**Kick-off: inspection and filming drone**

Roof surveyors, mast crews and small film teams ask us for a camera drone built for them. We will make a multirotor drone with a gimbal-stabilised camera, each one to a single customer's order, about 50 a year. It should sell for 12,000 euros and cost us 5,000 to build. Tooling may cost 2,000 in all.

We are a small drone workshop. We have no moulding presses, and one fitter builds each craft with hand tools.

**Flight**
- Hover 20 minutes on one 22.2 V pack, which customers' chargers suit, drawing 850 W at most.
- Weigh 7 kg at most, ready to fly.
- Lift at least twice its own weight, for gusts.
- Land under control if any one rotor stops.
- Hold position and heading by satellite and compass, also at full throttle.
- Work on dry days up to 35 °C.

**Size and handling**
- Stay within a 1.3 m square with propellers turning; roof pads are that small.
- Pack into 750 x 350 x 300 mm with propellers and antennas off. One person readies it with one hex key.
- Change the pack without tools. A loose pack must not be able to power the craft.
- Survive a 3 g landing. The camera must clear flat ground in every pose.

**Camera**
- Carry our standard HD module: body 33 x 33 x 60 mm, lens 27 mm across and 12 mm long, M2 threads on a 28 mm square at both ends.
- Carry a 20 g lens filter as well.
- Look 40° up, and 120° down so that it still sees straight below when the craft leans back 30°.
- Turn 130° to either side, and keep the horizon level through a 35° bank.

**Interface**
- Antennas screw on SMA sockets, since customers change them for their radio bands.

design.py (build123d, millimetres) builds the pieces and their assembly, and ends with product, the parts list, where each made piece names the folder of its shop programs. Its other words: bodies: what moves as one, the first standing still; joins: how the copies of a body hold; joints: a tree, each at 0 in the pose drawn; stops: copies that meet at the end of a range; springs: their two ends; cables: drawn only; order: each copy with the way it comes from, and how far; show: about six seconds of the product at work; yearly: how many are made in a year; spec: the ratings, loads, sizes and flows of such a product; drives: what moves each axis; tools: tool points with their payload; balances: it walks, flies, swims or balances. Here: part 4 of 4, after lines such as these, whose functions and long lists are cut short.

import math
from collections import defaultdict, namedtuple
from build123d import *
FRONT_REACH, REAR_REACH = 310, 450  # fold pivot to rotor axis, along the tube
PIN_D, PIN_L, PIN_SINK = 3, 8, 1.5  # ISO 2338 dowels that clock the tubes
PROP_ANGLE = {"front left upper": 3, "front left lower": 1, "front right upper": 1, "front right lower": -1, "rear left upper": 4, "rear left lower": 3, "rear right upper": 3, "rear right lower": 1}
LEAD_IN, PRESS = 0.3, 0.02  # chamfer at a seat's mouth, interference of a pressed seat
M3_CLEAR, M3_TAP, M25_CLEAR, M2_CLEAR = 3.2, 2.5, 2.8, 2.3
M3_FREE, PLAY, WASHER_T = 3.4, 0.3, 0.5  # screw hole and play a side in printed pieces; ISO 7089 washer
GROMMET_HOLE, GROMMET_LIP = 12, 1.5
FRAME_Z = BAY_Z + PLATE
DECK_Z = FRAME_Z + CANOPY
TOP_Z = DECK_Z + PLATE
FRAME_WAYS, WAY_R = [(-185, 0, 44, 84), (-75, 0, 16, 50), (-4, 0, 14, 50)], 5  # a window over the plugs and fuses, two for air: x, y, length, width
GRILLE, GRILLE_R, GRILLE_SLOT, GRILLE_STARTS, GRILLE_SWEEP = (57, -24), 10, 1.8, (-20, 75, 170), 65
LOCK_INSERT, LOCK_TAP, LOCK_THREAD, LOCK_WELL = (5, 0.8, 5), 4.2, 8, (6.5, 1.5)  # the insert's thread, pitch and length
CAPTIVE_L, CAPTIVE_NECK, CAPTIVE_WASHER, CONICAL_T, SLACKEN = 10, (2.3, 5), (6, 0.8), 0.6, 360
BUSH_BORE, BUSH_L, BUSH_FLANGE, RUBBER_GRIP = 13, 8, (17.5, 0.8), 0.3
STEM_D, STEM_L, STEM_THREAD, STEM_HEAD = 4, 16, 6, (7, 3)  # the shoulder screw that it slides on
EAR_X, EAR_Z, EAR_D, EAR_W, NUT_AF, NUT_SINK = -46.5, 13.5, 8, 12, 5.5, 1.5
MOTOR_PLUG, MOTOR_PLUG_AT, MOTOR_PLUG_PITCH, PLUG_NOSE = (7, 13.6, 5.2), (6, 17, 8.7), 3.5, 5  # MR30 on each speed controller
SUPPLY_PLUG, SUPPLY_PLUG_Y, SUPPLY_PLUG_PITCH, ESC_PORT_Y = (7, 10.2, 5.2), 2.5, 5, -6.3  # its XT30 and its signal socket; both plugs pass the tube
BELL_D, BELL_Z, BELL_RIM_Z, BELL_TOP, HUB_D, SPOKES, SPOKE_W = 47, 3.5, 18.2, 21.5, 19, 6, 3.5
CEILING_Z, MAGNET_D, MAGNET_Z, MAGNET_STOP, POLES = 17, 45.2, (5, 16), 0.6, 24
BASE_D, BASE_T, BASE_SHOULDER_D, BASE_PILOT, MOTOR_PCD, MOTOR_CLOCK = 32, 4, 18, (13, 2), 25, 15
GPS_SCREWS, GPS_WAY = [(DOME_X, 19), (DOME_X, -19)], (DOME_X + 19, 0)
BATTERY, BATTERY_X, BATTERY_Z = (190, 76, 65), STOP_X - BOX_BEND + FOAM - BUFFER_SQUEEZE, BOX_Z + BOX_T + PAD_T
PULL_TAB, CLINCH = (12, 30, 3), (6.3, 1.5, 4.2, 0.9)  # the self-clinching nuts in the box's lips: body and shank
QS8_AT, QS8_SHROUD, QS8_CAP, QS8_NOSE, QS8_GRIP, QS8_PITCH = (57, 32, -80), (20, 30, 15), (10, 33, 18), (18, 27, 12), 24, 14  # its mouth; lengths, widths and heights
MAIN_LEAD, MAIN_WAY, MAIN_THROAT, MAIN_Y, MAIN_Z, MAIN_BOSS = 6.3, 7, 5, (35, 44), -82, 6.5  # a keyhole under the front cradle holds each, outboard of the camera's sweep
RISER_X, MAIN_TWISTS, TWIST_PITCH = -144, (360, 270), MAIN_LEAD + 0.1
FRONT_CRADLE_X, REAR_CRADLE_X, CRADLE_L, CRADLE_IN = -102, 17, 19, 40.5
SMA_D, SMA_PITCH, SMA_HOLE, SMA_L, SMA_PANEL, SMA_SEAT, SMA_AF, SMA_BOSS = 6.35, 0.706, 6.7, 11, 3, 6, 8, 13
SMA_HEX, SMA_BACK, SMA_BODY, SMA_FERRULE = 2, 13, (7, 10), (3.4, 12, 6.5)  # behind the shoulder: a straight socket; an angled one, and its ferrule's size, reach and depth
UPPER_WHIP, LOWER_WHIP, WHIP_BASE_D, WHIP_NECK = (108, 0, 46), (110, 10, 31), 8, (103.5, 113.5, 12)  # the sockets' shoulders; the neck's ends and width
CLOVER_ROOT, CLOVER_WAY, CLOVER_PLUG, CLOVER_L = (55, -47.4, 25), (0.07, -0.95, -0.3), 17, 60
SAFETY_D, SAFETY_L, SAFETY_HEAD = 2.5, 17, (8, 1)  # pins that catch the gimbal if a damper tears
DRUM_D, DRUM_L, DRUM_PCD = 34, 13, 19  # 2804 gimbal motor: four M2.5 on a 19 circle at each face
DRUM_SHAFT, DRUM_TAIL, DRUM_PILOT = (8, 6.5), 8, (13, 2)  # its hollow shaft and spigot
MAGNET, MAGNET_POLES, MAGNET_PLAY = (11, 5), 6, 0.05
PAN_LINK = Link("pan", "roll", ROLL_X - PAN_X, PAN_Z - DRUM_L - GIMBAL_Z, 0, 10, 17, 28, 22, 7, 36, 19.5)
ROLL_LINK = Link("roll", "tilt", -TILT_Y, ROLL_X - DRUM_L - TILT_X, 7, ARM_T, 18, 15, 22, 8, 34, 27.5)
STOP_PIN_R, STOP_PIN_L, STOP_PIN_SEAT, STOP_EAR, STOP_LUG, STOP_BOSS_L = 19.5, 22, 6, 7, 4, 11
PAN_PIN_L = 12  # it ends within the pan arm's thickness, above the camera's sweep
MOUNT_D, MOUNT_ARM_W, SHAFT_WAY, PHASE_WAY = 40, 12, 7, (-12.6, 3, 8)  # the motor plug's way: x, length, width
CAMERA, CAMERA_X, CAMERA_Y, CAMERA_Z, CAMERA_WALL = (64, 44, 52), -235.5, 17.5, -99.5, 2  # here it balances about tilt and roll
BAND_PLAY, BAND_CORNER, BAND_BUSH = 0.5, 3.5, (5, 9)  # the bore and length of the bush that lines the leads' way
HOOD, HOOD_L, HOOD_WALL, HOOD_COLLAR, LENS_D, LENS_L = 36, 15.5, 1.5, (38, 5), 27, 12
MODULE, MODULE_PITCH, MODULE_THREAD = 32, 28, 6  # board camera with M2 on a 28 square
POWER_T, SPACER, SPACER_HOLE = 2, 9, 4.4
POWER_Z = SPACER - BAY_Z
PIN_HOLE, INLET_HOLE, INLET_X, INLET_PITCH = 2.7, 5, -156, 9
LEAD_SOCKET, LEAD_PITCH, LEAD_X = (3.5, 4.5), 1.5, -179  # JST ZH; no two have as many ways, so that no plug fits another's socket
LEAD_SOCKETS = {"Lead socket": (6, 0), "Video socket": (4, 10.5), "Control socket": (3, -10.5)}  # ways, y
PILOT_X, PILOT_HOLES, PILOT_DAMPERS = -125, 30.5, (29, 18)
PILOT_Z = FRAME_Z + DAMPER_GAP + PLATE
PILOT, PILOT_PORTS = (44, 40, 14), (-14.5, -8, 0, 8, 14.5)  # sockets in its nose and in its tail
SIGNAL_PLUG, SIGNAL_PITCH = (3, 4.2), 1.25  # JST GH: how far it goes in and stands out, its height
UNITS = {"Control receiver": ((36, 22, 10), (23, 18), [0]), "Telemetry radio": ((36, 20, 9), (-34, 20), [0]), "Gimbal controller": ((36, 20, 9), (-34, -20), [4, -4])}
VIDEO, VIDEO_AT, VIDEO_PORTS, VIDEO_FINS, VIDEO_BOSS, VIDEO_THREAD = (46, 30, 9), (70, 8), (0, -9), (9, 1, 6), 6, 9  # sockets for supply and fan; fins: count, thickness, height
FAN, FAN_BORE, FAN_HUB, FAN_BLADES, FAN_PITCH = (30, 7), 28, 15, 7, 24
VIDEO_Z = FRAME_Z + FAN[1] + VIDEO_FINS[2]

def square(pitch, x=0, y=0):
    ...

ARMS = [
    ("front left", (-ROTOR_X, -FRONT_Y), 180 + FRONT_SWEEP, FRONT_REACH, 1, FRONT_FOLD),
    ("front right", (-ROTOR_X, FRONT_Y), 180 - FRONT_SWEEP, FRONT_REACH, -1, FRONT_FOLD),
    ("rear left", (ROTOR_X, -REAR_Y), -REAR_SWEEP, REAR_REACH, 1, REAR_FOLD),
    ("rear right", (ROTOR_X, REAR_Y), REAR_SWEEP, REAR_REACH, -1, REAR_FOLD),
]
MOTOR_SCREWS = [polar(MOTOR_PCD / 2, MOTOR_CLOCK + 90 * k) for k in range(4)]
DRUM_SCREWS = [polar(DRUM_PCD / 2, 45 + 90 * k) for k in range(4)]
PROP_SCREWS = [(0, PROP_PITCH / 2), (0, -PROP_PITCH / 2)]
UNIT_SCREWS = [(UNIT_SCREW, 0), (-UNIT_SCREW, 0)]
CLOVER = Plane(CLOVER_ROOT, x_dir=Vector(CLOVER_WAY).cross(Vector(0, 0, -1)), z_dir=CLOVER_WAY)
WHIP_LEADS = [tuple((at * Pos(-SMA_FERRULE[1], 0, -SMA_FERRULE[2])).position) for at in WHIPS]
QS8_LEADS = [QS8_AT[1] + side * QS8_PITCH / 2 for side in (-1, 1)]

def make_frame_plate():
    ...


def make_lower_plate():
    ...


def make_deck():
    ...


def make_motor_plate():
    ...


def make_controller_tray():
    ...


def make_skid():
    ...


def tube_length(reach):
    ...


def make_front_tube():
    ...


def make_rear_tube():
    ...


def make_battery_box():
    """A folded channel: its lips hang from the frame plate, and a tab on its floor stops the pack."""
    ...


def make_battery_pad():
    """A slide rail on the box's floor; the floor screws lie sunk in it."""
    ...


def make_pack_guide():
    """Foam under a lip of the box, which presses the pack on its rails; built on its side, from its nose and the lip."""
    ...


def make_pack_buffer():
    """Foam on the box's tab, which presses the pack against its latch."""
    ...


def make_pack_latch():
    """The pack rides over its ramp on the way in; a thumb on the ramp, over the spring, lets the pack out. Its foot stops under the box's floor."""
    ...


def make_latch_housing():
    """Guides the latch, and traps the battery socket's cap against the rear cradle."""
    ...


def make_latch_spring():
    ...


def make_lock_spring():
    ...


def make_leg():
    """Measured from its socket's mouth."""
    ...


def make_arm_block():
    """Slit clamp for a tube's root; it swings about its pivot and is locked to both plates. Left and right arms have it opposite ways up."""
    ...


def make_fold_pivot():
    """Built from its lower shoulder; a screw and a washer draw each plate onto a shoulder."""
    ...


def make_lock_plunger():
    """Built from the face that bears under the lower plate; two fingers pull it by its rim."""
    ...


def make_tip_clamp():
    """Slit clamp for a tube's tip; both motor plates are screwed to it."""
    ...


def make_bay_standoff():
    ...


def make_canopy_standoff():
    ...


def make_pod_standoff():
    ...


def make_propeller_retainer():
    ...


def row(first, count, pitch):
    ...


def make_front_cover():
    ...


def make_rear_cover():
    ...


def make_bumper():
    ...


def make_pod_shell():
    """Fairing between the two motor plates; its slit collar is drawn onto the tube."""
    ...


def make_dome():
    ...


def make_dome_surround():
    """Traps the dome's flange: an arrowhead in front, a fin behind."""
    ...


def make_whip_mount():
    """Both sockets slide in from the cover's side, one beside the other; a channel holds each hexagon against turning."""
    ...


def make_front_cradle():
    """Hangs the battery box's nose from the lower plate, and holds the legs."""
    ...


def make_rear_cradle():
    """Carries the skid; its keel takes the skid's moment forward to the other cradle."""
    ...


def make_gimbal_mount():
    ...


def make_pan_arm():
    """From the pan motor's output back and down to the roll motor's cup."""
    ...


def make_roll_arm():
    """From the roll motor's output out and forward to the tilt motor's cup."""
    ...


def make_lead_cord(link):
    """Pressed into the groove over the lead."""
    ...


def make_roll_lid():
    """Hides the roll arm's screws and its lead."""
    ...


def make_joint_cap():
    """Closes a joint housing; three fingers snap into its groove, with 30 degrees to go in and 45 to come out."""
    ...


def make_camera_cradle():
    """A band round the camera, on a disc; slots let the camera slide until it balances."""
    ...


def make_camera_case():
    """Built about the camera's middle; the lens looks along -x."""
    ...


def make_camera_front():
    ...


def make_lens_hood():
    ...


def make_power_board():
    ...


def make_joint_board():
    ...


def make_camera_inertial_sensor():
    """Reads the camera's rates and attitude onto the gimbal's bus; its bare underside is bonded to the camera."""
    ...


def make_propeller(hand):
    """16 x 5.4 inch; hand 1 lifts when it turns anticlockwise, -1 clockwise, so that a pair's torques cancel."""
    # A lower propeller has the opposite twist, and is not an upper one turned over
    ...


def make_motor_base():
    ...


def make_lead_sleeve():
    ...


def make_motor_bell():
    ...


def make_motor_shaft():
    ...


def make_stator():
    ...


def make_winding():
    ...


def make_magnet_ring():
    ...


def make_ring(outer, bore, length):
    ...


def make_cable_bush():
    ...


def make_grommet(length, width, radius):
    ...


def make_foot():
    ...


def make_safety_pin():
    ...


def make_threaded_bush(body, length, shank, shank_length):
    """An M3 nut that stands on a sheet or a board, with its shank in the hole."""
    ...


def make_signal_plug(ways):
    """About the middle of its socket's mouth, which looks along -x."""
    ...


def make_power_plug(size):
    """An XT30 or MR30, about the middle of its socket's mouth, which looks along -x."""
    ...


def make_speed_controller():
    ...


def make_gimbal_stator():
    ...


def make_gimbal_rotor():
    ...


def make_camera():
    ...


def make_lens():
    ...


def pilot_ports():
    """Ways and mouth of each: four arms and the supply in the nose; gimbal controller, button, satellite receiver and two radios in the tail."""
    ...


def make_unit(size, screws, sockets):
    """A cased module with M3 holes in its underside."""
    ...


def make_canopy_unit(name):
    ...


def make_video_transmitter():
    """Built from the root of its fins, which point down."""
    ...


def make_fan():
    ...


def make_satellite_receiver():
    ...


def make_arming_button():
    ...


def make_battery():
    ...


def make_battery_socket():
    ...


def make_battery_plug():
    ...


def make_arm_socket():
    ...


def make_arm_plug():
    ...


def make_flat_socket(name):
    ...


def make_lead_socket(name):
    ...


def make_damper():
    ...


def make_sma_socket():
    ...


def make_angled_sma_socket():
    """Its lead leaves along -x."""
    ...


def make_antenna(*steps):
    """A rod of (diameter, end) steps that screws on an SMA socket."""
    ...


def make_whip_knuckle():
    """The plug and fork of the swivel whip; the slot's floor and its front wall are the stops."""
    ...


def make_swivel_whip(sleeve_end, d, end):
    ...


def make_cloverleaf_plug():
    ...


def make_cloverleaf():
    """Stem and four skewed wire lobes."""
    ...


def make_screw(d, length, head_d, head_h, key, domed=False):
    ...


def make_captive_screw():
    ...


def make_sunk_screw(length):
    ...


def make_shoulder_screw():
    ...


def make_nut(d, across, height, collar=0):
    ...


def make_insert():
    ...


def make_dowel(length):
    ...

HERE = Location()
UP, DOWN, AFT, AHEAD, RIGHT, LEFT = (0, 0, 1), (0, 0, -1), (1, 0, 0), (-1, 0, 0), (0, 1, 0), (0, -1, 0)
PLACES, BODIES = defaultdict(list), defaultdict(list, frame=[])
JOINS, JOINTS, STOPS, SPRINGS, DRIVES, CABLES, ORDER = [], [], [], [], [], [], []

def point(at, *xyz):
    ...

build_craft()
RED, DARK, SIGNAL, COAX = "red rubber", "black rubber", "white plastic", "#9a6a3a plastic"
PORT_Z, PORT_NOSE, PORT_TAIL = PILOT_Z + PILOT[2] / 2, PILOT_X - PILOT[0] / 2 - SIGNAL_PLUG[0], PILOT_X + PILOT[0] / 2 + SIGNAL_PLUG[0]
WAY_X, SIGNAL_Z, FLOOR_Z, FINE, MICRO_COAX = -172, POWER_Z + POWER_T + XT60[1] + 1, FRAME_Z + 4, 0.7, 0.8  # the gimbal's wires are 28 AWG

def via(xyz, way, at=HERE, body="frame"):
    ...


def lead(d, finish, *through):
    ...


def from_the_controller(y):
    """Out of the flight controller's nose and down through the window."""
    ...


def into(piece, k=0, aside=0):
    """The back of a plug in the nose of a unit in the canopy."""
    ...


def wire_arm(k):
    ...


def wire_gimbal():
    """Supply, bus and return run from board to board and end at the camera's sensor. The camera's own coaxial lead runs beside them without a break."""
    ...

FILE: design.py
def twisted(start, end, way, normal, angles, pitches, side):
    """One lead of a pair that is twisted through an S-bend, and parts toward its ends. At an angle of 0 the pair lies flat in the bend's plane."""
    with BuildLine() as line:
        first = TangentArc(start, (Vector(start) + Vector(end)) / 2, tangent=way)
        TangentArc(first @ 1, end, tangent=first % 1)
    middle = line.wire()

    def place(t):
        heading, ease = middle % t, math.cos(math.pi * t)
        angle = angles[0] + (angles[1] - angles[0]) * (1 - ease) / 2
        pitch = TWIST_PITCH + (pitches[t > 0.5] - TWIST_PITCH) * ease**2
        return middle @ t + heading.cross(Vector(normal)).normalized().rotate(Axis((0, 0, 0), heading), angle) * side * pitch / 2

    return [via(place(0), way), *[via(place(t), place(t + 0.01) - place(t - 0.01)) for t in row(1 / 8, 7, 1 / 8)], via(place(1), way)]


def wire_pack():
    """The pack's leads loop down to their plug. The main leads run forward under the box, rise beside its tab, clear of the camera's sweep, and turn in to the board.

    They are twisted to the right: a whole turn before the keyholes, where plus lies inboard, and three quarters more, which bring it to the front inlet.
    """
    (mouth, middle_y, z), tail, bend, top = QS8_AT, BATTERY_X + BATTERY[0], 3 * MAIN_LEAD + 0.6, BATTERY_Z + BATTERY[2] / 2
    back, loop, (under, rising), keyholes_y, apart = mouth + QS8_GRIP, (top - z) / 2, MAIN_TWISTS, sum(MAIN_Y) / 2, MAIN_Y[1] - MAIN_Y[0]
    for finish, side, y, keyhole_y in zip((RED, DARK), (-1, 1), QS8_LEADS, MAIN_Y):
        lead(MAIN_LEAD, finish, *[via((x, y - 5, top), AFT, body="pack") for x in (tail, back)], via((back + loop, y - 2.5, z + loop), DOWN, body="pack"), via((back, y, z), AHEAD, body="pack plug"))
        lead(MAIN_LEAD, finish, via((mouth - QS8_SHROUD[0] - QS8_CAP[0], y, z), AHEAD),
             *twisted((REAR_CRADLE_X - CRADLE_L, middle_y, z), (FRONT_CRADLE_X + CRADLE_L, keyholes_y, MAIN_Z), AHEAD, UP, (0, under), (QS8_PITCH, apart), side),
             via((RISER_X + bend, keyhole_y, MAIN_Z), AHEAD),
             *twisted((RISER_X, keyholes_y, MAIN_Z + bend), (INLET_X + INLET_PITCH / 2, 0, POWER_Z), UP, AFT, (under, under + rising), (apart, INLET_PITCH), side))


def wire_avionics():
    board_z, gps_x, over_z = POWER_Z + POWER_T + LEAD_SOCKET[1], GPS_WAY[0], PILOT_Z + 17.5
    (_, pilot_y), (_, video_y), (_, control_y) = LEAD_SOCKETS.values()
    (receiver_size, receiver_at, _), (radio_size, radio_at, _), _ = UNITS.values()
    video_x, video_z = VIDEO_AT[0] - VIDEO[0] / 2 - SIGNAL_PLUG[0], VIDEO_Z + VIDEO[2] / 2
    supply_y, fan_y = (VIDEO_AT[1] + y for y in VIDEO_PORTS)

    def along_the_floor(y, aside):
        """Up from a socket on the power board, and aft beside the flight controller's tray."""
        out = math.copysign(31, y) + aside
        return [via((LEAD_X, y + aside, board_z), UP), via((LEAD_X, y + aside, board_z + 2.5), UP), via((LEAD_X + 7, (y + out) / 2, FLOOR_Z), (1, y / 7, 0.2)), via((PILOT_X - 25, out, FLOOR_Z), AFT), via((-92, out, FLOOR_Z), AFT)]

    for y, finish in ((1, RED), (-1, DARK)):
        lead(1.5, finish, *from_the_controller(y)[:2], via((LEAD_X, pilot_y + y, board_z), DOWN))
        lead(1.5, finish, *along_the_floor(video_y, y), *[via((x, 2 + y, FLOOR_Z), AFT) for x in (-55, -15)], via((15, 3 + y, video_z - 2), (6, 1, 1)), via((video_x, supply_y + y, video_z), AFT))
        lead(1.5, finish, *along_the_floor(control_y, y), into("Gimbal controller", 1, y))
    control, button, satellite, radio, receiver = (via((PORT_TAIL, y, PORT_Z), AFT) for y in PILOT_PORTS)
    turn = (over_z - PORT_Z) / 2
    lead(1.6, SIGNAL, satellite, via((PORT_TAIL + 18, 0, PORT_Z), AFT), via((PORT_TAIL + 18 + turn, 0, PORT_Z + turn), UP), via((PORT_TAIL + 18, 0, over_z), AHEAD),
         via((gps_x + 5.5, 0, over_z), AHEAD), via((gps_x, 0, over_z + 5.5), UP), via((gps_x, 0, TOP_Z + 6), UP))
    lead(2, SIGNAL, control, into("Gimbal controller"))
    lead(2, SIGNAL, radio, into("Telemetry radio"))
    lead(2, SIGNAL, receiver, *[via((radio_at[0] + u, radio_at[1] + 14, FLOOR_Z + 3), AFT) for u in (-20, 16)], into("Control receiver"))
    lead(2, SIGNAL, button, via((-30, -8, PORT_Z), AFT), via((10, GRILLE[1] + 4, DECK_Z - 8), (2, -0.6, 0.5)), via((GRILLE[0] - 14.5, GRILLE[1], DECK_Z - 4), AFT))
    turn = (video_z - FRAME_Z - FAN[1] / 2) / 2
    lead(1.5, DARK, via((VIDEO_AT[0] - FAN[0] / 2, fan_y, video_z - 2 * turn), AHEAD), via((video_x, fan_y, video_z - 2 * turn), AHEAD), via((video_x - turn, fan_y, video_z - turn), UP), via((video_x, fan_y, video_z), AFT))
    lead(1.8, COAX, via((CLOVER_ROOT[0] - 1, VIDEO_AT[1] - VIDEO[1] / 2, video_z), LEFT), via((0, 0, -SMA_BACK), UP, CLOVER.location))
    for (length, _, height), (x, y), aside, end in zip((receiver_size, radio_size), (receiver_at, radio_at), (-3, 4), WHIP_LEADS):
        x, y, z = x + length / 4, y + aside, end[2]
        lead(1.2, COAX, via((x, y, FRAME_Z + height), UP), via((x, y, z - 8), UP), via((x + 8, y, z), AFT), via((video_x + 6, y, z), AFT), via(end, AFT))


for index in range(len(ARMS)):
    wire_arm(index)
wire_gimbal()
wire_pack()
wire_avionics()


def copies(name, piece):
    return [at * piece for at in PLACES[name]]


if __name__ == "__main__":
    pod_shell = make_pod_shell()
    assembly = Compound(children=[
        *copies("Lower plate", make_lower_plate()),  # Lower plate
        *copies("Frame plate", make_frame_plate()),  # Frame plate
        *copies("Deck", make_deck()),  # Deck
        *copies("Motor plate", make_motor_plate()),  # Motor plate
        *copies("Controller tray", make_controller_tray()),  # Controller tray
        *copies("Skid", make_skid()),  # Skid
        *copies("Front tube", make_front_tube()),  # Front tube
        *copies("Rear tube", make_rear_tube()),  # Rear tube
        *copies("Battery box", make_battery_box()),  # Battery box
        *copies("Leg", make_leg()),  # Leg
        *copies("Battery pad", make_battery_pad()),  # Battery pad
        *copies("Pack guide", make_pack_guide()),  # Pack guide
        *copies("Pack buffer", make_pack_buffer()),  # Pack buffer
        *copies("Pack latch", make_pack_latch()),  # Pack latch
        *copies("Latch housing", make_latch_housing()),  # Latch housing
        *copies("Latch spring", make_latch_spring()),  # Latch spring
        *copies("Arm block", make_arm_block()),  # Arm block
        *copies("Fold pivot", make_fold_pivot()),  # Fold pivot
        *copies("Lock plunger", make_lock_plunger()),  # Lock plunger
        *copies("Lock spring", make_lock_spring()),  # Lock spring
        *copies("Tip clamp", make_tip_clamp()),  # Tip clamp
        *copies("Bay standoff", make_bay_standoff()),  # Bay standoff
        *copies("Canopy standoff", make_canopy_standoff()),  # Canopy standoff
        *copies("Pod standoff", make_pod_standoff()),  # Pod standoff
        *copies("Propeller retainer", make_propeller_retainer()),  # Propeller retainer
        *copies("Motor base", make_motor_base()),  # Motor base
        *copies("Motor bell", make_motor_bell()),  # Motor bell
        *copies("Motor shaft", make_motor_shaft()),  # Motor shaft
        *copies("Bumper", make_bumper()),  # Bumper
        *copies("Front cover", make_front_cover()),  # Front cover
        *copies("Rear cover", make_rear_cover()),  # Rear cover
        *copies("Dome surround", make_dome_surround()),  # Dome surround
        *copies("Whip mount", make_whip_mount()),  # Whip mount
        *copies("Front cradle", make_front_cradle()),  # Front cradle
        *copies("Rear cradle", make_rear_cradle()),  # Rear cradle
        *copies("Lens hood", make_lens_hood()),  # Lens hood
        *copies("Front pod shell", pod_shell),  # Front pod shell
        *copies("Rear pod shell", pod_shell),  # Rear pod shell
        *copies("Dome", make_dome()),  # Dome
        *copies("Gimbal mount", make_gimbal_mount()),  # Gimbal mount
        *copies("Pan arm", make_pan_arm()),  # Pan arm
        *copies("Roll arm", make_roll_arm()),  # Roll arm
        *copies("Pan cord", make_lead_cord(PAN_LINK)),  # Pan cord
        *copies("Roll cord", make_lead_cord(ROLL_LINK)),  # Roll cord
        *copies("Roll lid", make_roll_lid()),  # Roll lid
        *copies("Joint cap", make_joint_cap()),  # Joint cap
        *copies("Camera cradle", make_camera_cradle()),  # Camera cradle
        *copies("Cradle bush", make_ring(SHAFT_WAY + RUBBER_GRIP, *BAND_BUSH)),  # Cradle bush
        *copies("Camera case", make_camera_case()),  # Camera case
        *copies("Camera front", make_camera_front()),  # Camera front
        *copies("Power board", make_power_board()),  # Power board
        *copies("Joint board", make_joint_board()),  # Joint board
        *copies("Upper propeller", make_propeller(1)),  # Upper propeller
        *copies("Lower propeller", make_propeller(-1)),  # Lower propeller
        *copies("Stator", make_stator()),  # Stator
        *copies("Winding", make_winding()),  # Winding
        *copies("Magnet ring", make_magnet_ring()),  # Magnet ring
        *copies("Speed controller", make_speed_controller()),  # Speed controller
        *copies("Gimbal stator", make_gimbal_stator()),  # Gimbal stator
        *copies("Gimbal rotor", make_gimbal_rotor()),  # Gimbal rotor
        *copies("Encoder magnet", make_ring(MAGNET[0], DRUM_SHAFT[0] + MAGNET_PLAY, MAGNET[1])),  # Encoder magnet
        *copies("Camera", make_camera()),  # Camera
        *copies("Lens", make_lens()),  # Lens
        *copies("Camera inertial sensor", make_camera_inertial_sensor()),  # Camera inertial sensor

        *copies("Flight controller", make_unit(PILOT, square(PILOT_HOLES), pilot_ports())),  # Flight controller
        *copies("Satellite receiver", make_satellite_receiver()),  # Satellite receiver
        *copies("Control receiver", make_canopy_unit("Control receiver")),  # Control receiver
        *copies("Video transmitter", make_video_transmitter()),  # Video transmitter
        *copies("Fan", make_fan()),  # Fan
        *copies("Telemetry radio", make_canopy_unit("Telemetry radio")),  # Telemetry radio
        *copies("Gimbal controller", make_canopy_unit("Gimbal controller")),  # Gimbal controller
        *copies("Arming button", make_arming_button()),  # Arming button
        *copies("Battery", make_battery()),  # Battery
        *copies("Battery socket", make_battery_socket()),  # Battery socket
        *copies("Battery plug", make_battery_plug()),  # Battery plug
        *copies("Arm socket", make_arm_socket()),  # Arm socket
        *copies("Arm plug", make_arm_plug()),  # Arm plug
        *copies("Motor plug", make_power_plug(MOTOR_PLUG)),  # Motor plug
        *copies("Supply plug", make_power_plug(SUPPLY_PLUG)),  # Supply plug
        *copies("Signal plug", make_signal_plug(4)),  # Signal plug
        *copies("Pilot plug", make_signal_plug(6)),  # Pilot plug
        *copies("Damper", make_damper()),  # Damper
        *copies("Safety pin", make_safety_pin()),  # Safety pin
        *copies("Safety washer", make_ring(SAFETY_HEAD[0], SAFETY_D - 2 * PRESS, SAFETY_HEAD[1])),  # Safety washer
        *copies("Foot", make_foot()),  # Foot
        *copies("Grommet", make_grommet(GROMMET_HOLE, GROMMET_HOLE, GROMMET_HOLE / 2)),  # Grommet
        *copies("Edge strip", make_grommet(*FRAME_WAYS[0][2:], WAY_R)),  # Edge strip
        *copies("SMA socket", make_sma_socket()),  # SMA socket
        *copies("Angled SMA socket", make_angled_sma_socket()),  # Angled SMA socket
        *copies("SMA nut", make_nut(SMA_D, SMA_AF, 2)),  # SMA nut
        *copies("Upper whip", make_antenna((WHIP_BASE_D, 32), (3, 191))),  # Upper whip
        *copies("Whip knuckle", make_whip_knuckle()),  # Whip knuckle
        *copies("Lower whip", make_swivel_whip(41, 3, 163)),  # Lower whip
        *copies("Cloverleaf plug", make_cloverleaf_plug()),  # Cloverleaf plug
        *copies("Cloverleaf", make_cloverleaf()),  # Cloverleaf
        *copies("Joint socket", make_flat_socket("Joint socket")),  # Joint socket
        *copies("Phase socket", make_flat_socket("Phase socket")),  # Phase socket
        *copies("Lead socket", make_lead_socket("Lead socket")),  # Lead socket
        *copies("Video socket", make_lead_socket("Video socket")),  # Video socket
        *copies("Control socket", make_lead_socket("Control socket")),  # Control socket
        *copies("Gimbal socket", make_flat_socket("Gimbal socket")),  # Gimbal socket
        *copies("Lead sleeve", make_lead_sleeve()),  # Lead sleeve
        *copies("Cable bush", make_cable_bush()),  # Cable bush
        *copies("Board spacer", make_threaded_bush(6, SPACER, SPACER_HOLE - 0.2, 1.4)),  # Board spacer
        *copies("Washer M3", make_ring(7, M3_CLEAR, WASHER_T)),  # Washer M3
        *copies("Conical washer", make_ring(7, M3_CLEAR, CONICAL_T)),  # Conical washer
        *copies("Captive washer", make_ring(CAPTIVE_WASHER[0], 3, CAPTIVE_WASHER[1])),  # Captive washer
        *copies("Screw M3x6", make_screw(3, 6, 5.7, 1.65, 2, True)),  # Screw M3x6
        *copies("Screw M3x8", make_screw(3, 8, 5.7, 1.65, 2, True)),  # Screw M3x8
        *copies("Cap screw M3x12", make_screw(3, 12, 5.5, 3, 2.5)),  # Cap screw M3x12
        *copies("Black screw M3x8", make_screw(3, 8, 5.7, 1.65, 2, True)),  # Black screw M3x8
        *copies("Sunk screw M3x8", make_sunk_screw(8)),  # Sunk screw M3x8
        *copies("Shoulder screw", make_shoulder_screw()),  # Shoulder screw
        *copies("Captive screw", make_captive_screw()),  # Captive screw
        *copies("Screw M2.5x6", make_screw(2.5, 6, 4.7, 1.4, 1.5, True)),  # Screw M2.5x6
        *copies("Screw M2.5x8", make_screw(2.5, 8, 4.7, 1.4, 1.5, True)),  # Screw M2.5x8
        *copies("Cap screw M3x8", make_screw(3, 8, 5.5, 3, 2.5)),  # Cap screw M3x8
        *copies("Cap screw M3x16", make_screw(3, 16, 5.5, 3, 2.5)),  # Cap screw M3x16
        *copies("Cap screw M2x6", make_screw(2, 6, 3.8, 2, 1.5)),  # Cap screw M2x6
        *copies("Cap screw M2x8", make_screw(2, 8, 3.8, 2, 1.5)),  # Cap screw M2x8
        *copies("Cap screw M2x18", make_screw(2, 18, 3.8, 2, 1.5)),  # Cap screw M2x18
        *copies("Tapping screw", make_screw(2.2, 6.5, 4.2, 1.8, 1.5, True)),  # Tapping screw
        *copies("Nut M3", make_nut(3, NUT_AF, 2.4, 1.6)),  # Nut M3
        *copies("Nut M2", make_nut(2, 4, 1.6)),  # Nut M2
        *copies("Clinch nut", make_threaded_bush(*CLINCH)),  # Clinch nut
        *copies("Insert M3", make_insert()),  # Insert M3
        *copies("Lock insert", make_ring(LOCK_INSERT[0], 3, LOCK_INSERT[2])),  # Lock insert
        *copies("Dowel", make_dowel(PIN_L)),  # Dowel
        *copies("Stop pin", make_dowel(STOP_PIN_L)),  # Stop pin
        *copies("Pan stop pin", make_dowel(PAN_PIN_L)),  # Pan stop pin
    ])

CARBON, ORANGE, BLACK, BLACK_ANODISED, FOAM_BLACK = "#262628 plastic", "#d4600e plastic", "#2b2b2a plastic", "#2b2b2a anodised aluminium", "#303030 rubber"
ROTOR_UNIT, GIMBAL_UNIT = "balanced outrunner motor 4010, 380 rpm/V, 22.2 V 24 A, with 16 AWG leads", "gimbal motor 2804, 145 rpm/V, 12 V 0.9 A, 6.5 hollow shaft"
CAMERA_UNIT, CLOVER_UNIT = "HD camera module with lens, 12 V 3 W, power and video on one micro-coaxial lead", "cloverleaf video antenna with SMA plug"
WHIP_UNIT, TUBE_STOCK = "swivel whip antenna 157 mm with SMA plug and friction hinge", "roll-wrapped carbon fibre tube 18 x 14, 3K twill over lengthwise plies, supplied cut and drilled"
TUBE_GRAMS = 0.156  # a millimetre


def made(folder, finish, material="PA12"):
    return {"folder": folder, "material": material, "finish": finish}


def bought(name, finish, material, grams, threads=()):
    return {"bought": name, "finish": finish, "material": material, "grams": grams, **({"threads": list(threads)} if threads else {})}


def tapped(places, z0, z1, d=3, pitch=0.5, male=False):
    return [{"male": male, "d": d, "pitch": pitch, "from": [x, y, z0], "to": [x, y, z1]} for x, y in places]


def sma(z0, z1, male=False):
    return tapped([(0, 0)], z0, z1, SMA_D, SMA_PITCH, male)


product = {
    "name": "Coaxial eight-rotor camera drone",
    "yearly": 50,
    "pieces": {
        "Lower plate": made("lower_plate", CARBON, "phenolic laminate"),
        "Frame plate": made("frame_plate", CARBON, "phenolic laminate"),
        "Deck": made("deck", CARBON, "phenolic laminate"),
        "Motor plate": made("motor_plate", CARBON, "phenolic laminate"),
        "Controller tray": made("controller_tray", CARBON, "phenolic laminate"),
        "Skid": made("skid", CARBON, "phenolic laminate"),
        "Front tube": bought(f"{TUBE_STOCK}, {tube_length(FRONT_REACH):g} long", CARBON, "carbon fibre", round(TUBE_GRAMS * tube_length(FRONT_REACH))),
        "Rear tube": bought(f"{TUBE_STOCK}, {tube_length(REAR_REACH):g} long", CARBON, "carbon fibre", round(TUBE_GRAMS * tube_length(REAR_REACH))),
        "Battery box": made("battery_box", "#4a4a46 anodised aluminium", "aluminium 5052-H32"),
        "Leg": made("leg", "#3a3a37 anodised aluminium", "aluminium 7075-T6"),
        "Battery pad": made("battery_pad", BLACK),
        "Pack guide": made("pack_guide", FOAM_BLACK, "foam"),
        "Pack buffer": made("pack_buffer", FOAM_BLACK, "foam"),
        "Pack latch": made("pack_latch", BLACK, "acetal (POM)"),
        "Latch housing": made("latch_housing", BLACK),
        "Latch spring": made("latch_spring", "stainless steel", "stainless steel 304"),
        "Arm block": made("arm_block", "aluminium", "aluminium 6061-T6"),
        "Fold pivot": made("fold_pivot", "stainless steel", "stainless steel 303"),
        "Lock plunger": made("lock_plunger", "#3a3a37 anodised aluminium", "aluminium 7075-T6"),
        "Lock spring": made("lock_spring", "stainless steel", "stainless steel 304"),
        "Tip clamp": made("tip_clamp", "aluminium", "aluminium 6061-T6"),
        "Bay standoff": made("bay_standoff", "aluminium", "aluminium 6061-T6"),
        "Canopy standoff": made("canopy_standoff", "aluminium", "aluminium 6061-T6"),
        "Pod standoff": made("pod_standoff", "aluminium", "aluminium 6061-T6"),
        "Propeller retainer": made("propeller_retainer", "aluminium", "aluminium 6061-T6"),
        "Motor base": bought(ROTOR_UNIT, "#3a3a37 anodised aluminium", "aluminium", 15, tapped(MOTOR_SCREWS, 0, BASE_T)),
        "Motor bell": bought(ROTOR_UNIT, "#3a3a37 anodised aluminium", "aluminium", 17, tapped(PROP_SCREWS, BELL_TOP, CEILING_Z)),
        "Motor shaft": bought(ROTOR_UNIT, "steel", "steel", 6),
        "Bumper": made("bumper", ORANGE),
        "Front cover": made("front_cover", ORANGE),
        "Rear cover": made("rear_cover", ORANGE),
        "Dome surround": made("dome_surround", ORANGE),
        "Whip mount": made("whip_mount", BLACK),
        "Front cradle": made("front_cradle", ORANGE),
        "Rear cradle": made("rear_cradle", ORANGE),
        "Lens hood": made("lens_hood", ORANGE),
        "Front pod shell": made("pod_shell", "#2a2833 plastic"),
        "Rear pod shell": made("pod_shell", ORANGE),
        "Dome": made("dome", "#615e80 plastic", "PC"),
        "Gimbal mount": made("gimbal_mount", BLACK),
        "Pan arm": made("pan_arm", BLACK_ANODISED, "aluminium 6061-T6"),
        "Roll arm": made("roll_arm", BLACK_ANODISED, "aluminium 6061-T6"),
        "Pan cord": bought("silicone cord 3.5, cut to 84", "black rubber", "silicone", 1),
        "Roll cord": bought("silicone cord 3.5, cut to 52", "black rubber", "silicone", 0.6),
        "Roll lid": made("roll_lid", BLACK),
        "Joint cap": made("joint_cap", BLACK),
        "Camera cradle": made("camera_cradle", BLACK_ANODISED, "aluminium 6061-T6"),
        "Cradle bush": bought("silicone cable bush for a 7 mm hole, 5 bore, 9 long", "black rubber", "silicone", 0.2),
        "Camera case": made("camera_case", BLACK),
        "Camera front": made("camera_front", BLACK),
        "Power board": made("power_board", "FR4", "FR4"),
        "Joint board": made("joint_board", "FR4", "FR4"),
        "Upper propeller": bought("carbon propeller 16 x 5.4 inch, anticlockwise", "#37383b plastic", "carbon fibre", 27),
        "Lower propeller": bought("carbon propeller 16 x 5.4 inch, clockwise", "#37383b plastic", "carbon fibre", 27),
        "Stator": bought(ROTOR_UNIT, "#3f7a3a paint", "electrical steel", 44),
        "Winding": bought(ROTOR_UNIT, "copper", "copper", 24),
        "Magnet ring": bought(ROTOR_UNIT, "steel", "steel", 21),
        "Speed controller": bought("brushless speed controller 6S 40 A with heat spreader, XT30, MR30 and JST GH sockets", "#b8651b paint", "aluminium", 24),
        "Gimbal stator": bought(GIMBAL_UNIT, "brass", "aluminium", 22, tapped(DRUM_SCREWS, 0, 5, 2.5, 0.45)),
        "Gimbal rotor": bought(GIMBAL_UNIT, BLACK, "aluminium", 18, tapped(DRUM_SCREWS, DRUM_L, DRUM_L - 4.7, 2.5, 0.45)),
        "Encoder magnet": bought(f"encoder ring magnet {MAGNET[0]} x {DRUM_SHAFT[0]} x {MAGNET[1]}, sintered NdFeB N38H, {MAGNET_POLES} radial poles, equal within 5%", "steel", "NdFeB", 1.7),
        "Camera": bought(CAMERA_UNIT, "black plastic", "aluminium", 95, [hole for z in (CAMERA[0] / 2 - CAMERA_WALL, CAMERA_WALL - CAMERA[0] / 2) for hole in tapped(square(MODULE_PITCH), z, z - math.copysign(MODULE_THREAD, z), 2, 0.4)]),
        "Lens": bought(CAMERA_UNIT, "#7d8794 plastic", "glass", 1),
        "Camera inertial sensor": made("sensor_board", "FR4", "FR4"),
        "Flight controller": bought("flight controller with two inertial units and barometer, 5 V 0.5 A", "black plastic", "aluminium", 40, tapped(square(PILOT_HOLES), 0, 5)),
        "Satellite receiver": bought("satellite receiver with compass and patch antenna, 5 V 0.1 A", "green paint", "FR4", 22, tapped([(0, y) for _, y in GPS_SCREWS], 0, 5)),
        "Control receiver": bought("radio control receiver, 5 V 0.1 A", "black plastic", "ABS", 14, tapped(UNIT_SCREWS, 0, 5)),
        "Video transmitter": bought("video transmitter with finned case and fan socket, 12 V 0.75 A with the camera that it feeds over a coaxial lead", "aluminium", "aluminium", 38,
                                    tapped(square(FAN_PITCH), -VIDEO_FINS[2], VIDEO_THREAD - VIDEO_FINS[2])),
        "Fan": bought("fan 30 x 30 x 7, 12 V 0.7 W, 1.5 litres a second", "black plastic", "PBT", 6),
        "Telemetry radio": bought("telemetry radio, 5 V 0.3 A", "aluminium", "aluminium", 18, tapped(UNIT_SCREWS, 0, 5)),
        "Gimbal controller": bought("three-axis gimbal controller for joints and sensor on a one-wire bus, 5 V 0.15 A", "aluminium", "aluminium", 16, tapped(UNIT_SCREWS, 0, 5)),
        "Arming button": bought("arming button with buzzer, 5 V", "black plastic", "ABS", 6),
        "Battery": bought("lithium polymer soft pack 6S 22.2 V 16 Ah 15 C, 190 x 76 x 65, with pull tab and 8 AWG leads", "#4a4a46 plastic", "PVC", 1960),
        "Battery socket": bought("QS8-S anti-spark socket with 8 mm pins, 110 A, 300 A at the peak", "black plastic", "brass", 28),
        "Battery plug": bought("QS8-S anti-spark plug for 8 mm pins, 110 A, 300 A at the peak", "black plastic", "brass", 30),
        "Arm socket": bought("XT60PW-F board socket 60 A", "yellow plastic", "brass", 4),
        "Arm plug": bought("XT60 plug 60 A", "yellow plastic", "brass", 4),
        "Motor plug": bought("MR30 three-pole plug 30 A", "yellow plastic", "brass", 1.2),
        "Supply plug": bought("XT30 plug 30 A", "yellow plastic", "brass", 1),
        "Signal plug": bought("JST GH four-way keyed plug, 1 A a pin", "white plastic", "PA6", 0.15),
        "Pilot plug": bought("JST GH six-way keyed plug, 1 A a pin", "white plastic", "PA6", 0.2),
        "Damper": bought("silicone damper ball for 6 mm holes", "black rubber", "silicone", 0.7),
        "Safety pin": bought("nylon anti-drop pin 2.5 x 17 for gimbal dampers", "black plastic", "PA6", 0.15),
        "Safety washer": bought("nylon push-on washer 2.5 x 8", "black plastic", "PA6", 0.05),
        "Foot": bought("rubber ferrule 10 x 16 for a 6 mm rod", "#454440 rubber", "rubber", 1.1),
        "Grommet": bought("rubber grommet for a 12 mm hole in 2 mm sheet", "black rubber", "rubber", 0.4),
        "Edge strip": bought("rubber edge strip for 2 mm sheet, 250 long", "black rubber", "rubber", 3.5),
        "SMA socket": bought("straight SMA bulkhead socket, crimped", "brass", "brass", 3.5, sma(SMA_L, 0, True)),
        "Angled SMA socket": bought("right-angle SMA bulkhead socket, crimped", "brass", "brass", 5, sma(SMA_L, 0, True)),
        "SMA nut": bought("SMA nut 1/4-36", "brass", "brass", 0.4, sma(0, 2)),
        "Upper whip": bought("whip antenna 185 mm with SMA plug", "#55534f plastic", "TPU", 12, sma(SMA_SEAT, SMA_L)),
        "Whip knuckle": bought(WHIP_UNIT, "#55534f plastic", "brass", 4, sma(SMA_SEAT, SMA_L)),
        "Lower whip": bought(WHIP_UNIT, "#55534f plastic", "TPU", 7),
        "Cloverleaf plug": bought(CLOVER_UNIT, "brass", "brass", 4, sma(SMA_SEAT, SMA_L)),
        "Cloverleaf": bought(CLOVER_UNIT, "#6b6b6b paint", "copper", 9),
        "Joint socket": bought("Molex Pico-EZmate three-way socket with its keyed plug, 2 A a pin", "white plastic", "PA6", 0.1),
        "Phase socket": bought("Molex Pico-EZmate four-way socket with its keyed plug, 2 A a pin", "white plastic", "PA6", 0.1),
        "Lead socket": bought("JST ZH six-way upright socket with its keyed plug, 1 A a pin", "white plastic", "PA6", 0.3),
        "Video socket": bought("JST ZH four-way upright socket with its keyed plug, 1 A a pin", "white plastic", "PA6", 0.2),
        "Control socket": bought("JST ZH three-way upright socket with its keyed plug, 1 A a pin", "white plastic", "PA6", 0.2),
        "Gimbal socket": bought("Molex Pico-EZmate five-way socket with its keyed plug, 2 A a pin", "white plastic", "PA6", 0.15),
        "Lead sleeve": bought(ROTOR_UNIT, "black rubber", "silicone", 0.1),
        "Cable bush": bought("rubber cable bush for a 15 mm hole", "black rubber", "rubber", 0.6),
        "Board spacer": bought("tinned solder-in spacer M3 x 9", "steel", "brass", 1.7, tapped([(0, 0)], SPACER, -1.4)),
        # Machine screws go in with medium threadlocker, or into a nylon-insert nut; the folds' clamp screws run in all-metal locking inserts, under conical washers
        "Washer M3": {"bought": "ISO7089 M3", "finish": "stainless steel"},
        "Conical washer": bought("conical spring washer DIN 6796 M3, pressed flat", "stainless steel", "stainless steel", 0.15),
        "Captive washer": bought("threaded retaining washer for captive screws M3, 6 x 0.8", "stainless steel", "stainless steel", 0.13, tapped([(0, 0)], 0, CAPTIVE_WASHER[1])),
        "Screw M3x6": {"bought": "ISO7380 M3x6", "finish": "stainless steel"},
        "Screw M3x8": {"bought": "ISO7380 M3x8", "finish": "stainless steel"},
        "Cap screw M3x12": {"bought": "ISO4762 M3x12", "finish": "stainless steel"},  # the propellers' screws take the same key as the folds' clamp screws
        "Black screw M3x8": {"bought": "ISO7380 M3x8", "finish": "blackened steel"},
        "Sunk screw M3x8": {"bought": "ISO10642 M3x8", "finish": "stainless steel"},
        "Shoulder screw": bought("shoulder screw 4 x 16 with M3 thread and hexagon socket", "stainless steel", "stainless steel", 2.7, tapped([(0, 0)], 0, -STEM_THREAD, male=True)),
        "Captive screw": bought("captive socket head screw M3 x 10 with 5 of thread, steel 12.9, zinc flake coated", "zinc flake steel", "steel", 0.8, tapped([(0, 0)], -CAPTIVE_NECK[1], -CAPTIVE_L, male=True)),
        "Screw M2.5x6": {"bought": "ISO7380 M2.5x6", "finish": "stainless steel"},  # not magnetic, beside the angle sensors
        "Screw M2.5x8": {"bought": "ISO7380 M2.5x8", "finish": "blackened steel"},
        "Cap screw M3x8": {"bought": "ISO4762 M3x8", "finish": "stainless steel"},
        "Cap screw M3x16": {"bought": "ISO4762 M3x16", "finish": "stainless steel"},
        "Cap screw M2x6": {"bought": "ISO4762 M2x6", "finish": "blackened steel"},
        "Cap screw M2x8": {"bought": "ISO4762 M2x8", "finish": "blackened steel"},
        "Cap screw M2x18": {"bought": "ISO4762 M2x18", "finish": "blackened steel"},
        "Tapping screw": {"bought": "TAPPING 2.2x6.5"},
        "Nut M3": {"bought": "ISO10511 M3"},
        "Nut M2": {"bought": "ISO4032 M2"},
        "Clinch nut": {"bought": "CLINCH M3"},
        "Insert M3": {"bought": "INSERT M3x4"},
        "Lock insert": bought("key-locked thread insert M3 in M5 x 5, with all-metal locking thread and dry lubricant", "stainless steel", "stainless steel", 0.45,
                              tapped([(0, 0)], LOCK_INSERT[2], 0) + tapped([(0, 0)], LOCK_INSERT[2], 0, *LOCK_INSERT[:2], True)),
        "Dowel": {"bought": "ISO2338 3x8"},
        "Stop pin": {"bought": "ISO2338 3x22", "finish": "blackened steel"},
        "Pan stop pin": {"bought": "ISO2338 3x12", "finish": "blackened steel"},
    },
    "bodies": BODIES,
    "joins": JOINS,
    "joints": JOINTS,
    "stops": STOPS,
    "springs": SPRINGS,
    "drives": DRIVES,
    # 22.2 V, 38 A in hover and 192 A at the peak: pack, QS8-S anti-spark plug and socket, 8 AWG leads, shunts, power board; four XT60 at 48 A each.
    #   Each of the eight rotor motors: its own 40 A speed controller in the pod, by a 16 AWG silicone pair on an XT30 (5 A in hover, 24 A at
    #   the peak) and a signal lead from the flight controller through the tube, and three 16 AWG phase leads on an MR30. No brakes, no encoders.
    #   As on other multirotors, no fuse or cut-out lies between pack and rotors; the flight controller watches the pack's voltage and current.
    #   It also corrects the compass by that current, for the field that the twisted main leads, the board and the arms' leads still give.
    # 12 V, 3.8 A at the peak, from a 5 A converter on the power board behind its own 4 A fuse, in two branches:
    #   gimbal, 2.95 A (three motors at 0.9 A, four boards, the controller), 3 A fuse, two 2 A pins a pole to the pan board; 1.9 A on to the roll board and
    #   1 A to the tilt board and the camera's inertial sensor, one 2 A pin a pole. Each joint board drives its motor by a plug and reads its encoder magnet.
    #   The gimbal controller has its own 5 V, 0.15 A, from a regulator on this branch that limits at 0.7 A and shuts down when hot.
    #   The joints and the sensor answer the gimbal controller on a one-wire bus, which runs in the same leads and across the power board.
    #   video, 0.81 A, 1.5 A fuse, two 1 A pins a pole: the transmitter, which feeds its fan, and the camera by the micro-coaxial lead that brings the video.
    # 5 V, 1.05 A, from a second converter behind its own 2 A fuse, for flying alone: the flight controller, and from its ports the satellite
    #   receiver, control receiver, telemetry radio and arming button. A serial lead without supply joins the two controllers.
    #   Coaxial leads: control receiver to the upper whip, telemetry radio to the lower whip, video transmitter to the cloverleaf.
    # Stop: the arming button or the radio's stop command cuts the signals to all speed controllers; pulling the pack's plug isolates.
    "cables": CABLES,
    "order": ORDER,
    "tools": [{"on": "Lens hood-1", "at": point(HERE, CAMERA_X - CAMERA[0] / 2 - HOOD_L, CAMERA_Y, CAMERA_Z), "payload_kg": 0.02}],  # a lens filter
    "balances": True,
    "show": [
        {"move": {**{name: 720 * k for name in PROP_ANGLE}, "pan": pan, "roll": roll, "tilt": tilt}, "seconds": 1.5, "steady": True}
        for k, (pan, roll, tilt) in enumerate([(0, 0, -110), (80, 25, -30), (-80, -25, 20), (0, 0, 0)], 1)
    ],
    "spec": {"grams": 5800, "volts": 22.2, "watts": 850, "run_hours": 0.33,
             "loads": [*({"on": f"Motor plate-{k}", "newtons": 46, "way": list(UP)} for k in (2, 6)), {"on": "Leg-1", "newtons": 63, "way": list(UP)}]},
}
